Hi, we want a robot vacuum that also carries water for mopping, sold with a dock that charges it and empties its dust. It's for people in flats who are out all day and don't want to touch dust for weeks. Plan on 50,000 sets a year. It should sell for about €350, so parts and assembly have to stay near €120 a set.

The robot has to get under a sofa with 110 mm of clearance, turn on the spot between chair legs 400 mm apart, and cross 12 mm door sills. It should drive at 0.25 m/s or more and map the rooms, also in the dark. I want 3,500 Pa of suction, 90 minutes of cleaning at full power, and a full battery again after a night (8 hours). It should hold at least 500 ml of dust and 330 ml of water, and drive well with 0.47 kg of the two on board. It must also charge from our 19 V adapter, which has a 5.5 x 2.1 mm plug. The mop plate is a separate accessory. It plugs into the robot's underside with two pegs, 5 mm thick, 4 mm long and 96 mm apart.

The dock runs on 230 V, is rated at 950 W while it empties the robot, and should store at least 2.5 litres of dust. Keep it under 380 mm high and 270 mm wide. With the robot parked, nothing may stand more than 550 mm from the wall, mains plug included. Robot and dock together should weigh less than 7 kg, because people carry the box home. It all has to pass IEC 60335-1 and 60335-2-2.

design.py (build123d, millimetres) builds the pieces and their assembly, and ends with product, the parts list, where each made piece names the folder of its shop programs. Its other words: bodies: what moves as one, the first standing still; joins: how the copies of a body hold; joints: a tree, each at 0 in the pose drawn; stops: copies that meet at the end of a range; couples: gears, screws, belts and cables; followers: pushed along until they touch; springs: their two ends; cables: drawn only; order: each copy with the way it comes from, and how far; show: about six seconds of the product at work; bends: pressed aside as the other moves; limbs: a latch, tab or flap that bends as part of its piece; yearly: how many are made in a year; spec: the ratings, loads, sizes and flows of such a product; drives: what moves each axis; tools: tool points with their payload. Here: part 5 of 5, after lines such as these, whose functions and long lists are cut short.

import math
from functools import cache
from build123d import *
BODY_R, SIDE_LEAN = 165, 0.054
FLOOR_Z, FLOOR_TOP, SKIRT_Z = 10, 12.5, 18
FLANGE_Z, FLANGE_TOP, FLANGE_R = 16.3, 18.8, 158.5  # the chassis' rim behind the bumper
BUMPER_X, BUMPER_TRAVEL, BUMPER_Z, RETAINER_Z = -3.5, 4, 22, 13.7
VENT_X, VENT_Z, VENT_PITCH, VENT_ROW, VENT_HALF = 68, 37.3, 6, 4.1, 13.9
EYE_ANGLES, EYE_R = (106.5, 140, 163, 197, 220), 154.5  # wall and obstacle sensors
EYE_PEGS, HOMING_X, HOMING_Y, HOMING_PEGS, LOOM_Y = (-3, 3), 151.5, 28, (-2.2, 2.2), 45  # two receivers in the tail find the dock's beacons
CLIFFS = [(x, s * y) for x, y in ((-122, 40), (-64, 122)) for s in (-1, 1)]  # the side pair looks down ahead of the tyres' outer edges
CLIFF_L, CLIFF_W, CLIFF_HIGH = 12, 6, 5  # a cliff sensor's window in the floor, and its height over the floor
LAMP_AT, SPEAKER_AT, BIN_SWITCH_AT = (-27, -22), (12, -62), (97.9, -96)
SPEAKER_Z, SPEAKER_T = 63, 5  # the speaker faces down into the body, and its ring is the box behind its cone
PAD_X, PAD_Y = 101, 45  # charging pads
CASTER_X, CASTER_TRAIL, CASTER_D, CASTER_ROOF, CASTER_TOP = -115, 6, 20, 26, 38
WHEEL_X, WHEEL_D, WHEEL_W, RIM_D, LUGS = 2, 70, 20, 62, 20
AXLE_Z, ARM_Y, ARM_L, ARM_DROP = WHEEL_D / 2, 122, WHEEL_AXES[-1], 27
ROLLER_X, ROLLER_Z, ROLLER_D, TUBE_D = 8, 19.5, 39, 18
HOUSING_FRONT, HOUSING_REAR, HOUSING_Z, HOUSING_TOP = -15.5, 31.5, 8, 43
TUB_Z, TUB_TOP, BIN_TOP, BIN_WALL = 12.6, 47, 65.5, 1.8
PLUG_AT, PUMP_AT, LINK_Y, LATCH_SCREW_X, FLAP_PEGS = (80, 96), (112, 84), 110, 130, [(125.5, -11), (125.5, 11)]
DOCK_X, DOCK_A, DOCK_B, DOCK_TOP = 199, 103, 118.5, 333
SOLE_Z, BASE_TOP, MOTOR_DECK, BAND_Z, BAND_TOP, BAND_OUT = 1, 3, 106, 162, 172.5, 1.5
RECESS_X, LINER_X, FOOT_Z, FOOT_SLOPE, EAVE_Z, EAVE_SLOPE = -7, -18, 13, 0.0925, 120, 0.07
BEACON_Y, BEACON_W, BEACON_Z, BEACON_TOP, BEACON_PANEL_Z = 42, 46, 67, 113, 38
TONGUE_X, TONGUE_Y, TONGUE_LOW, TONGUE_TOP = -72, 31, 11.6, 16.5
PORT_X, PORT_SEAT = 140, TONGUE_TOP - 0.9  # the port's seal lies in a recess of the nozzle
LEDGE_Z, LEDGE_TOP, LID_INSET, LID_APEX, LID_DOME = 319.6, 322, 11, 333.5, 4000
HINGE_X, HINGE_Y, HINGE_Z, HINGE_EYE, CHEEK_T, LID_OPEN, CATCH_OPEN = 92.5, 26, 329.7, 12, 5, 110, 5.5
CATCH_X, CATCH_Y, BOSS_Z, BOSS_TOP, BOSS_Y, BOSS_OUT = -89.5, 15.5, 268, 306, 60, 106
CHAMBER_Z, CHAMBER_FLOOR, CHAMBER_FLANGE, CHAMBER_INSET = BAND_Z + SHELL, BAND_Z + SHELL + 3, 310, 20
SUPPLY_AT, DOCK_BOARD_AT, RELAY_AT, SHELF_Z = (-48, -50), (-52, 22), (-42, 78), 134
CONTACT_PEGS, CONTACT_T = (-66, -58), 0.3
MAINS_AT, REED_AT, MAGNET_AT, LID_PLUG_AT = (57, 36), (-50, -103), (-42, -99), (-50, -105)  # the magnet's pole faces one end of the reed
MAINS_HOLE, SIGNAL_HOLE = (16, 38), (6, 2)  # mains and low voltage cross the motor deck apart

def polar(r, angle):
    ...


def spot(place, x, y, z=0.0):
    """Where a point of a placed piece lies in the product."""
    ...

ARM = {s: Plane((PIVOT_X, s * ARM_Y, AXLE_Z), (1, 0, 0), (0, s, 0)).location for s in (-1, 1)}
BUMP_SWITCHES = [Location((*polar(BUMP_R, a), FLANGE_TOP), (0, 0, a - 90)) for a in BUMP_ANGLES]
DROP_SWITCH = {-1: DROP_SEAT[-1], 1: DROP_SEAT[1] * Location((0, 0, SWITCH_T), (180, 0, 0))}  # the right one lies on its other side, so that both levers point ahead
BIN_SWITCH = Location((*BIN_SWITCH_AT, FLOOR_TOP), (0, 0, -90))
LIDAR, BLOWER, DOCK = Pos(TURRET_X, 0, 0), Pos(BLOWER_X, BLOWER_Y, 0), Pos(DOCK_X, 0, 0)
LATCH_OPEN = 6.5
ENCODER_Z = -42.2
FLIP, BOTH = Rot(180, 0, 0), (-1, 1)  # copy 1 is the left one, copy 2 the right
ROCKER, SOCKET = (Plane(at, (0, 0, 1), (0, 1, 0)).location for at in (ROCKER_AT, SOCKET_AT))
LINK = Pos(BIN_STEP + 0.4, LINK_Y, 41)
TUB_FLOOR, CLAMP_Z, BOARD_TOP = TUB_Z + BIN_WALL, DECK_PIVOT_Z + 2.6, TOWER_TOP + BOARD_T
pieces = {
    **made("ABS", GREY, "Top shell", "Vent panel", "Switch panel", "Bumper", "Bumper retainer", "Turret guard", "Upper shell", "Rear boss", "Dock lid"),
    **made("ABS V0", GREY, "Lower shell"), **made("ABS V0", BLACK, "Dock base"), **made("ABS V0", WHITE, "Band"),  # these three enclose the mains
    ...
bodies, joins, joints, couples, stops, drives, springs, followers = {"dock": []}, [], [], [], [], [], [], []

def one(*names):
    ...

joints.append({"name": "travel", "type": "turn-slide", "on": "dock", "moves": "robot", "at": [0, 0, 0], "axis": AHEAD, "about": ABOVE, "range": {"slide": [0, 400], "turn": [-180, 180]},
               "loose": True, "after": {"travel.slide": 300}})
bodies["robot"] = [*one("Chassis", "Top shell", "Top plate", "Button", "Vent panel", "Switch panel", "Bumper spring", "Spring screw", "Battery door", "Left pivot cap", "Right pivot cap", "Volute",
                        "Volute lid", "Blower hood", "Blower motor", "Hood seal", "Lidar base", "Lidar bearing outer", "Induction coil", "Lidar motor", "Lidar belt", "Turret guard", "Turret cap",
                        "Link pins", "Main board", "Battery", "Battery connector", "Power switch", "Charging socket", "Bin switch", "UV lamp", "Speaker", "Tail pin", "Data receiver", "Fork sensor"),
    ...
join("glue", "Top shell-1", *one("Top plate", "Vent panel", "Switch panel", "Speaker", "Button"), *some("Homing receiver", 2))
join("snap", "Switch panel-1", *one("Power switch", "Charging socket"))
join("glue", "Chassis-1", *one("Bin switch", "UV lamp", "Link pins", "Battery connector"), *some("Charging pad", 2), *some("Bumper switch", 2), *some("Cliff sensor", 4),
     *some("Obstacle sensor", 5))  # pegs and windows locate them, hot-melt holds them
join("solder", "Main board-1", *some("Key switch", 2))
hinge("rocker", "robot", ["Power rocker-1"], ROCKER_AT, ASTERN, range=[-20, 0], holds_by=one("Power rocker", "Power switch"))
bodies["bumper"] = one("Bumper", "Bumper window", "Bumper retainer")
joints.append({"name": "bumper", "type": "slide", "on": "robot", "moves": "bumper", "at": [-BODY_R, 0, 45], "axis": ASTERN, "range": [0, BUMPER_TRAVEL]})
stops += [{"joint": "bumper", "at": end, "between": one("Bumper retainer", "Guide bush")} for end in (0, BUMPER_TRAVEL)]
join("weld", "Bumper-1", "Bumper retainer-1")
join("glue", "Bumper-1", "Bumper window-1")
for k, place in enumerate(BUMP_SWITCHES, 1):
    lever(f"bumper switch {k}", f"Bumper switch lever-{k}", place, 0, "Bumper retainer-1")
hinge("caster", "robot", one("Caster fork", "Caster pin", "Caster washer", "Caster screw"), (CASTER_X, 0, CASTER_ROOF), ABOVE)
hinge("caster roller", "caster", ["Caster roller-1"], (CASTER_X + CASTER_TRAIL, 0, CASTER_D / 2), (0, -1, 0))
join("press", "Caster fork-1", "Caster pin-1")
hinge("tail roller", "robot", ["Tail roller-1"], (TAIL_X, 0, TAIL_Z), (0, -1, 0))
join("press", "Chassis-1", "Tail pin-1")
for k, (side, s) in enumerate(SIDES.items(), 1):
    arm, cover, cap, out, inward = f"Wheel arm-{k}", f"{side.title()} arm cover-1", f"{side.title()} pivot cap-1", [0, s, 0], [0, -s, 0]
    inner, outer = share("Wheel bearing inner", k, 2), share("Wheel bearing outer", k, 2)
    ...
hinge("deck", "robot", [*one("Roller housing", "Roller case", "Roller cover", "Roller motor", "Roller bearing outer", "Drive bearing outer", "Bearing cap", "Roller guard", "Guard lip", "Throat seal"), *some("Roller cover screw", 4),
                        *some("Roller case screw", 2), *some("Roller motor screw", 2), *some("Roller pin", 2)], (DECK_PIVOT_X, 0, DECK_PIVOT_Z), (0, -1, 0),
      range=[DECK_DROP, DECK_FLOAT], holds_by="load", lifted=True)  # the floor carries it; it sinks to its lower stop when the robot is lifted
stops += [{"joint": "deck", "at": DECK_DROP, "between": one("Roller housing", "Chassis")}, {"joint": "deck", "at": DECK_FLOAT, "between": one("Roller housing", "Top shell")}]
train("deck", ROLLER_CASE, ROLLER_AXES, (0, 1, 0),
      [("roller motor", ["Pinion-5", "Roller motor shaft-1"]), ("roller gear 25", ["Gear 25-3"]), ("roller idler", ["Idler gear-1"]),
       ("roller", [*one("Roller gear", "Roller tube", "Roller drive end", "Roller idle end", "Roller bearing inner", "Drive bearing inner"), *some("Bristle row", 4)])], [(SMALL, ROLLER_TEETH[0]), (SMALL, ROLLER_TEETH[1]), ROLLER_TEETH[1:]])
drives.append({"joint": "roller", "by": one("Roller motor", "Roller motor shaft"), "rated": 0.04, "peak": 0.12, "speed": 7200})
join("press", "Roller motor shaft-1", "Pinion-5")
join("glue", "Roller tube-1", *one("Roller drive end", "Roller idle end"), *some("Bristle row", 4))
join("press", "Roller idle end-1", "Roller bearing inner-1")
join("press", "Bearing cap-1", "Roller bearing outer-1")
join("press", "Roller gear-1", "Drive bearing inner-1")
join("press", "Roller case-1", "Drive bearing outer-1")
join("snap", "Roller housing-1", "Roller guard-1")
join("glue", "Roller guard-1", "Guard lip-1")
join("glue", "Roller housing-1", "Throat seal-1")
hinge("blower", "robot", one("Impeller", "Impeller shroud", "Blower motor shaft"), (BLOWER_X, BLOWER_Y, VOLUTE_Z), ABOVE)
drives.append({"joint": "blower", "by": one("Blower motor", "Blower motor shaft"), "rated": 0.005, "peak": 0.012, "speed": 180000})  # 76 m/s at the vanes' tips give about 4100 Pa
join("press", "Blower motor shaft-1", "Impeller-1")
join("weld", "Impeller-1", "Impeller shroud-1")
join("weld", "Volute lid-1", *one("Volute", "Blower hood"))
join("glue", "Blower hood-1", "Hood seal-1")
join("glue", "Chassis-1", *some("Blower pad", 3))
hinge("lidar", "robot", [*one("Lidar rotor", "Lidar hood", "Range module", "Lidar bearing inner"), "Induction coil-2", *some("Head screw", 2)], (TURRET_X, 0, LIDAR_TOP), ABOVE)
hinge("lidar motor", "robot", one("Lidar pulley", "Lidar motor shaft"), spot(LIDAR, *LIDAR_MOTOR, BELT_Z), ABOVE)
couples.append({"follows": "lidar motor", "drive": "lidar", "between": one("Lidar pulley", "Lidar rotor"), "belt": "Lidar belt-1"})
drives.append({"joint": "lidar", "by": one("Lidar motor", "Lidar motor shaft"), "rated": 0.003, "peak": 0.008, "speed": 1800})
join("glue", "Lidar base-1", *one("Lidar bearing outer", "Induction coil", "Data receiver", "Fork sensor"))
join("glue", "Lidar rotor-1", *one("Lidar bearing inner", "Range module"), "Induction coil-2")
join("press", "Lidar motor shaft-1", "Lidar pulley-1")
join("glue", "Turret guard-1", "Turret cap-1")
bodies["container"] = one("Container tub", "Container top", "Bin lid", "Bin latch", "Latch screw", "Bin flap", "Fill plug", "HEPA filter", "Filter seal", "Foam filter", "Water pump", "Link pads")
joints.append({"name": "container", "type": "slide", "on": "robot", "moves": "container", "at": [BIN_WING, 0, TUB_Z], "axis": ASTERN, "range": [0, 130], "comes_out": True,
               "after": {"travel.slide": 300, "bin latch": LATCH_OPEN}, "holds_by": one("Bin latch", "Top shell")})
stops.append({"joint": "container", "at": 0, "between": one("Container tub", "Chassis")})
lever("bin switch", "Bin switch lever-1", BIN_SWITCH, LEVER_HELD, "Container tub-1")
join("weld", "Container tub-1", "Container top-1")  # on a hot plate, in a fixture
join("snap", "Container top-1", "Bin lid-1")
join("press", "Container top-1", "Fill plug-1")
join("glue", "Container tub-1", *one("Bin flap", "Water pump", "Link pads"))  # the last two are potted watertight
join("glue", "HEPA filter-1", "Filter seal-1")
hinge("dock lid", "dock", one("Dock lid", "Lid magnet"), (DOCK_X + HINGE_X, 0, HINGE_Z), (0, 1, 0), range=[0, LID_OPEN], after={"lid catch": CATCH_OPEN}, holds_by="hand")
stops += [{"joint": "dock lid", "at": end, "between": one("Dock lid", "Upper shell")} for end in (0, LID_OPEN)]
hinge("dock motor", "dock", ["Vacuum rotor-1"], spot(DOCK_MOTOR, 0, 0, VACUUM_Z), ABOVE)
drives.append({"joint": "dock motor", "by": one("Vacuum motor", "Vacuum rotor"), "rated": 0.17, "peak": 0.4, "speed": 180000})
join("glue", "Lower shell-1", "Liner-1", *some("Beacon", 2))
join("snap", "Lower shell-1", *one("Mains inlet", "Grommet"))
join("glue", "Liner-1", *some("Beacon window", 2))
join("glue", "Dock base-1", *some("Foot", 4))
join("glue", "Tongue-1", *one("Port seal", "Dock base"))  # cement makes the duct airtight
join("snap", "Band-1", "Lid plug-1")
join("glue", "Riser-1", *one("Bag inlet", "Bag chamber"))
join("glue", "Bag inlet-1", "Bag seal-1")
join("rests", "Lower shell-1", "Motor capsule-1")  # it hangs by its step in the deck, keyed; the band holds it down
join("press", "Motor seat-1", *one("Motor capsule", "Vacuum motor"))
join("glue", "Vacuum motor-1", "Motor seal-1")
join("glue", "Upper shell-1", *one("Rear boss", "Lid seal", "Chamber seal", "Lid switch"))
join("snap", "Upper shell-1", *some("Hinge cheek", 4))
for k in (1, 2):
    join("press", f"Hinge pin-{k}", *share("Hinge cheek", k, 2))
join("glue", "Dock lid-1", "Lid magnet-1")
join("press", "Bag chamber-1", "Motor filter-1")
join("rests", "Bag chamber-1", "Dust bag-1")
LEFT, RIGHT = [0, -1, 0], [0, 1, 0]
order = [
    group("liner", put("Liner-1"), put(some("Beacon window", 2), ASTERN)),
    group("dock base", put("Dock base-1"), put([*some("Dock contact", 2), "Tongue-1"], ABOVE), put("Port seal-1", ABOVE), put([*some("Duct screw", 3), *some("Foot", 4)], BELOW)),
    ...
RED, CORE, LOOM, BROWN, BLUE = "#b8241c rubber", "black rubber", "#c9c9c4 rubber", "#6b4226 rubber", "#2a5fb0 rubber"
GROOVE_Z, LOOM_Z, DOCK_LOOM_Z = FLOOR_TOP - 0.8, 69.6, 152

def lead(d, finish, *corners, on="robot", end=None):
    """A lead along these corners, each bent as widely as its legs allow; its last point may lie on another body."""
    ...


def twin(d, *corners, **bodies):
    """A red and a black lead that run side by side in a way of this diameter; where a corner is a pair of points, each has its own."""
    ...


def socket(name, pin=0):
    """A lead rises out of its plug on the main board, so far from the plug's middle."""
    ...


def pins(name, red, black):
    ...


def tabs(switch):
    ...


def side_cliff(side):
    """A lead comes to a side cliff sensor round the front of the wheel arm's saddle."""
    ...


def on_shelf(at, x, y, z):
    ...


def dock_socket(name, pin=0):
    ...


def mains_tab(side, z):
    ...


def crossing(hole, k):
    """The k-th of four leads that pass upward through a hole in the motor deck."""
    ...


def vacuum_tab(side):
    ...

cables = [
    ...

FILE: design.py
    lead(1, CORE, *socket("charge", 1), (13, 47, 71), (18, -63, 59), (43, -66, 43), (PAD_X, -68.5, 26), (PAD_X, -68.5, GROOVE_Z), (PAD_X, -PAD_Y - 7.2, GROOVE_Z)),  # left pad
    lead(1.6, LOOM, *socket("charge"), (-88, 63, 70), (-84, 121, 69), (22, 127, 56), spot(SOCKET, 3, 0, -15)),  # charging socket
    *twin(1.4, *pins("pump", -1, 1), (-89, 52, 64), (-85, 95, 55), (37, 95, 54), (38.5, 106, 53), spot(LINK, -2.3, -2, 6)),  # pump contacts
    *twin(1.4, *pins("lamp", -1, 1), (-91, -21, 67), (-77, -26, 61), (-31, -30, 55), (*LAMP_AT, FLOOR_TOP + 4)),  # lamp
    *twin(1.4, *pins("speaker", -1, 1), (-90, -27, 69), (-86, -56, 63), (-28, -60, 63), *[(SPEAKER_AT[0] - x, SPEAKER_AT[1], SPEAKER_Z + SPEAKER_T - 0.7) for x in (20, 8)]),  # speaker
    *twin(1.4, *pins("blower", 4, -2), (-90, -63, 70), (36, -67, 53), (56, -71, 26), (89, -75, 19), tabs(BIN_SWITCH)),  # bin switch
    *twin(1.4, *pins("left wheel", 5, 1), (-59, -63, 69), (-46, -110, 62), tabs(DROP_SWITCH[-1])),  # left drop switch
    lead(1.4, LOOM, *socket("left cliff", -2), (-137, -72, 68), (-134, -50, 30), (*CLIFFS[0], FLOOR_TOP + CLIFF_HIGH)),  # left front cliff sensor
    lead(1.4, LOOM, *socket("left cliff", 2), (-77, -70, 65), (-73, -99, 33), *side_cliff(-1)),  # left side cliff sensor
    *twin(1.4, *pins("right wheel", 5, 1), (-60, 71, 60), (-45, 112, 57), tabs(DROP_SWITCH[1])),  # right drop switch
    lead(1.4, LOOM, *socket("right cliff", -2), (-137, 72, 68), (-134, 50, 30), (*CLIFFS[1], FLOOR_TOP + CLIFF_HIGH)),  # right front cliff sensor
    lead(1.4, LOOM, *socket("right cliff", 2), (-108, 94, 57), (-72, 99, 34), *side_cliff(1)),  # right side cliff sensor
    *twin(1.4, *pins("bumper", 2, 0), (-152, 7, 60), tabs(BUMP_SWITCHES[0])),  # bumper switch
    *twin(1.4, *pins("bumper", -2, 0), (-140, -59, 61), tabs(BUMP_SWITCHES[1])),  # bumper switch
    lead(1.4, LOOM, *socket("eyes", 1), (-145, 36, 66), (*polar(EYE_R - 1, EYE_ANGLES[2]), FLANGE_TOP + 30)),  # obstacle sensor
    lead(1.4, LOOM, *socket("eyes", -1.5), (-150, -20, 63), (*polar(EYE_R - 1, EYE_ANGLES[3]), FLANGE_TOP + 30)),  # obstacle sensor
    lead(1.4, LOOM, *socket("eyes", 3.5), (-130, 75, 61), (*polar(EYE_R - 1, EYE_ANGLES[1]), FLANGE_TOP + 30)),  # obstacle sensor
    lead(1.4, LOOM, *socket("eyes", -4), (-132, -71, 66), (*polar(EYE_R - 1, EYE_ANGLES[4]), FLANGE_TOP + 30)),  # obstacle sensor
    lead(1.4, LOOM, *socket("eyes", 6), (-133, 56, 69), (-57, 145, 57), (*polar(EYE_R - 1, EYE_ANGLES[0]), FLANGE_TOP + 30)),  # obstacle sensor
    lead(1.4, LOOM, *socket("left wheel", -1), (-54, -69, 62), spot(ARM[-1], 5, 9, ENCODER_Z - 4), end="left arm"),  # left wheel encoder
    lead(1.4, LOOM, *socket("right wheel", -1), (-64, 70, 64), (-41, 75, 41), spot(ARM[1], 5, 9, ENCODER_Z - 4), end="right arm"),  # right wheel encoder
    *[lead(1, LOOM, *socket("homing", s), (-70, LOOM_Y + s / 2, 70), (HOMING_X - 7.5, LOOM_Y + s / 2, 70.6), (HOMING_X - 7.5, s * HOMING_Y, 70.6), (HOMING_X - 4, s * HOMING_Y, 70.6)) for s in BOTH],  # homing receivers
    *twin(1.4, spot(LINK, 3, 0, 3), (106, 86, 47), (*PUMP_AT, TUB_FLOOR + 30), on="container"),  # pump, in the tank
    lead(3, BROWN, mains_tab(-1, 1.6), (272, 38, 56), (217, 40, 66), *crossing(MAINS_HOLE, 0), (198, 86, 141), on_shelf(RELAY_AT, 8, 12, 6), on="dock"),  # live, inlet to relay
    lead(3, BROWN, on_shelf(RELAY_AT, 4, 11, 10), on_shelf(RELAY_AT, 4, 11, 22), (196, 76, 150), *crossing(MAINS_HOLE, 1)[::-1], (218, 26, 26), *vacuum_tab(1), on="dock"),  # live, relay to motor
    lead(3, BLUE, mains_tab(1, -1.6), (271, 48, 29), (266, -50, 26), *vacuum_tab(-1), on="dock"),  # neutral, inlet to motor
    lead(3, BROWN, mains_tab(-1, -1.6), (268, 34, 35), (213, 34, 44), *crossing(MAINS_HOLE, 2), (204, 26, 157), (182, -20, 157), (180, -88, 148), (141, -88, 141), on_shelf(SUPPLY_AT, -10, -22, 7), on="dock"),  # live, inlet to supply
    lead(3, BLUE, mains_tab(1, 1.6), (273, 58, 58), (273, 36, 66), (218, 35, 72), *crossing(MAINS_HOLE, 3), (208, 24, 157), (186, -21, 157), (184, -92, 148), (137, -92, 141), on_shelf(SUPPLY_AT, -14, -22, 7), on="dock"),  # neutral, inlet to supply
    lead(2, LOOM, *dock_socket("supply"), (143, -14, 151), (156, -19, 148), on_shelf(SUPPLY_AT, 6, 21.5, 10), on="dock"),  # 19 V
    lead(1.4, LOOM, *dock_socket("relay"), (146, 57, 146), on_shelf(RELAY_AT, -6, -16, 1.6), on="dock"),  # relay coil
    lead(1.4, LOOM, *dock_socket("beacons", -2), (186, 0, 136), *crossing(SIGNAL_HOLE, 2)[::-1], (203, -27, 85), spot(DOCK, RECESS_X + 6.4, -BEACON_Y, 85), on="dock"),  # beacon
    lead(1.4, LOOM, *dock_socket("beacons", 2), (186, 3, 136), *crossing(SIGNAL_HOLE, 1)[::-1], (203, 27, 85), spot(DOCK, RECESS_X + 6.4, BEACON_Y, 85), on="dock"),  # beacon
    lead(1.3, CORE, *dock_socket("contacts", 1), (188, 8, 138), *crossing(SIGNAL_HOLE, 3)[::-1], (199, -14, 30), (197, -41, 20), (194, -42, 8), spot(DOCK, CONTACT_PEGS[1] + 3, -PAD_Y, BASE_TOP + 0.9), on="dock"),  # charging contact
    lead(1.3, RED, *dock_socket("contacts", -1), (188, 11, 138), *crossing(SIGNAL_HOLE, 0)[::-1], (199, 14, 30), (197, 41, 20), (194, 42, 8), spot(DOCK, CONTACT_PEGS[1] + 3, PAD_Y, BASE_TOP + 0.9), on="dock"),  # charging contact
    *twin(1.4, *dock_socket("lid"), (116, 40, 152), (114, -80, 150), (130, -102, 148), *[spot(DOCK, *LID_PLUG_AT, CHAMBER_Z - z) for z in (17, 7)], on="dock"),  # lid plug
    *twin(1.4, *[spot(DOCK, *LID_PLUG_AT, CHAMBER_Z + z) for z in (9, 20)], (159, -109, 237), (165, -106, 305), (165, -104, LEDGE_Z - 2.5), spot(DOCK, REED_AT[0] + 8, REED_AT[1], LEDGE_Z - 2.5), on="dock"),  # lid switch
]


def driven(ahead, turn, seconds):
    """Where the joints stand when the robot has gone so far ahead, turned so far left, and swept so long."""
    roll = lambda s: round(math.degrees((ahead + s * math.radians(turn) * (ARM_Y - 1 - WHEEL_W / 2)) / (WHEEL_D / 2)))
    return {"travel.slide": ahead, "travel.turn": turn, "left wheel": roll(-1), "right wheel": roll(1), "caster roller": round(math.degrees(ahead / (CASTER_D / 2))),
            "left brush": 360 * seconds, "right brush": 360 * seconds, "roller": 720 * seconds, "lidar": 540 * seconds, "blower": 1080 * seconds}


product = {
    "name": "Robot vacuum and mop with self-emptying dock",
    "yearly": 50000,
    "pieces": pieces, "bodies": bodies, "joins": joins, "joints": joints, "stops": stops, "couples": couples, "drives": drives, "springs": springs, "followers": followers,
    "cables": cables, "order": order,
    "tools": [{"on": "Container tub-1", "at": [100, 35, 35], "payload_kg": 0.47}],  # a full tank and 100 g of dust
    "limbs": [{"name": "bin latch", "of": "Bin latch-1", "box": [[137, -13, 50], [165, 13, 69]], "at": [137, 0, 63.5], "axis": RIGHT, "range": [0, LATCH_OPEN]},
              {"name": "lid catch", "of": "Lid catch-1", "box": [[-100, -16, 312.5], [-88, 16, 334]], "at": [DOCK_X + CATCH_X - 1.2, 0, 312.5], "axis": LEFT, "range": [0, CATCH_OPEN]}],
    "bends": [one("Throat seal", "Container tub"), one("Throat seal", "Container top"), one("Bumper spring", "Bumper"), one("Bumper spring", "Bumper retainer"),
              *[[f"Dock contact-{k}", other] for k in (1, 2) for other in (f"Charging pad-{k}", "Chassis-1")]],
    "show": [{"move": driven(320, 0, 2), "seconds": 2},
             {"move": {"bumper": BUMPER_TRAVEL}, "seconds": 0.2},
             {"move": {**driven(320, 90, 3), "bumper": 0}, "seconds": 1},
             {"move": driven(320, 0, 4), "seconds": 1},
             {"move": driven(0, 0, 5), "seconds": 1.5},
             {"move": {"dock motor": 2160}, "seconds": 0.6, "steady": True},
             {"move": {"lid catch": CATCH_OPEN}, "seconds": 0.2},
             {"move": {"dock lid": LID_OPEN}, "seconds": 0.9}],
    "spec": {"grams": 6300,  # the robot weighs 3300 g; the dock's 3000 g are an estimate
             "size": [None, 2 * BODY_R, LID_APEX], "volts": 230, "watts": 950,
             "flows": [{"of": "air", "in": [ROLLER_X + 14, 0, HOUSING_Z + 1], "out": [VENT_X, -145, VENT_Z]},  # cleaning
                       {"of": "air", "in": [PORT_X, 0, TONGUE_TOP - 3], "out": [DOCK_X + 96, -36, 42]},  # emptying
                       {"of": "water", "in": [*PLUG_AT, 56], "out": [*PUMP_AT, TUB_Z + 0.5]}]},
}
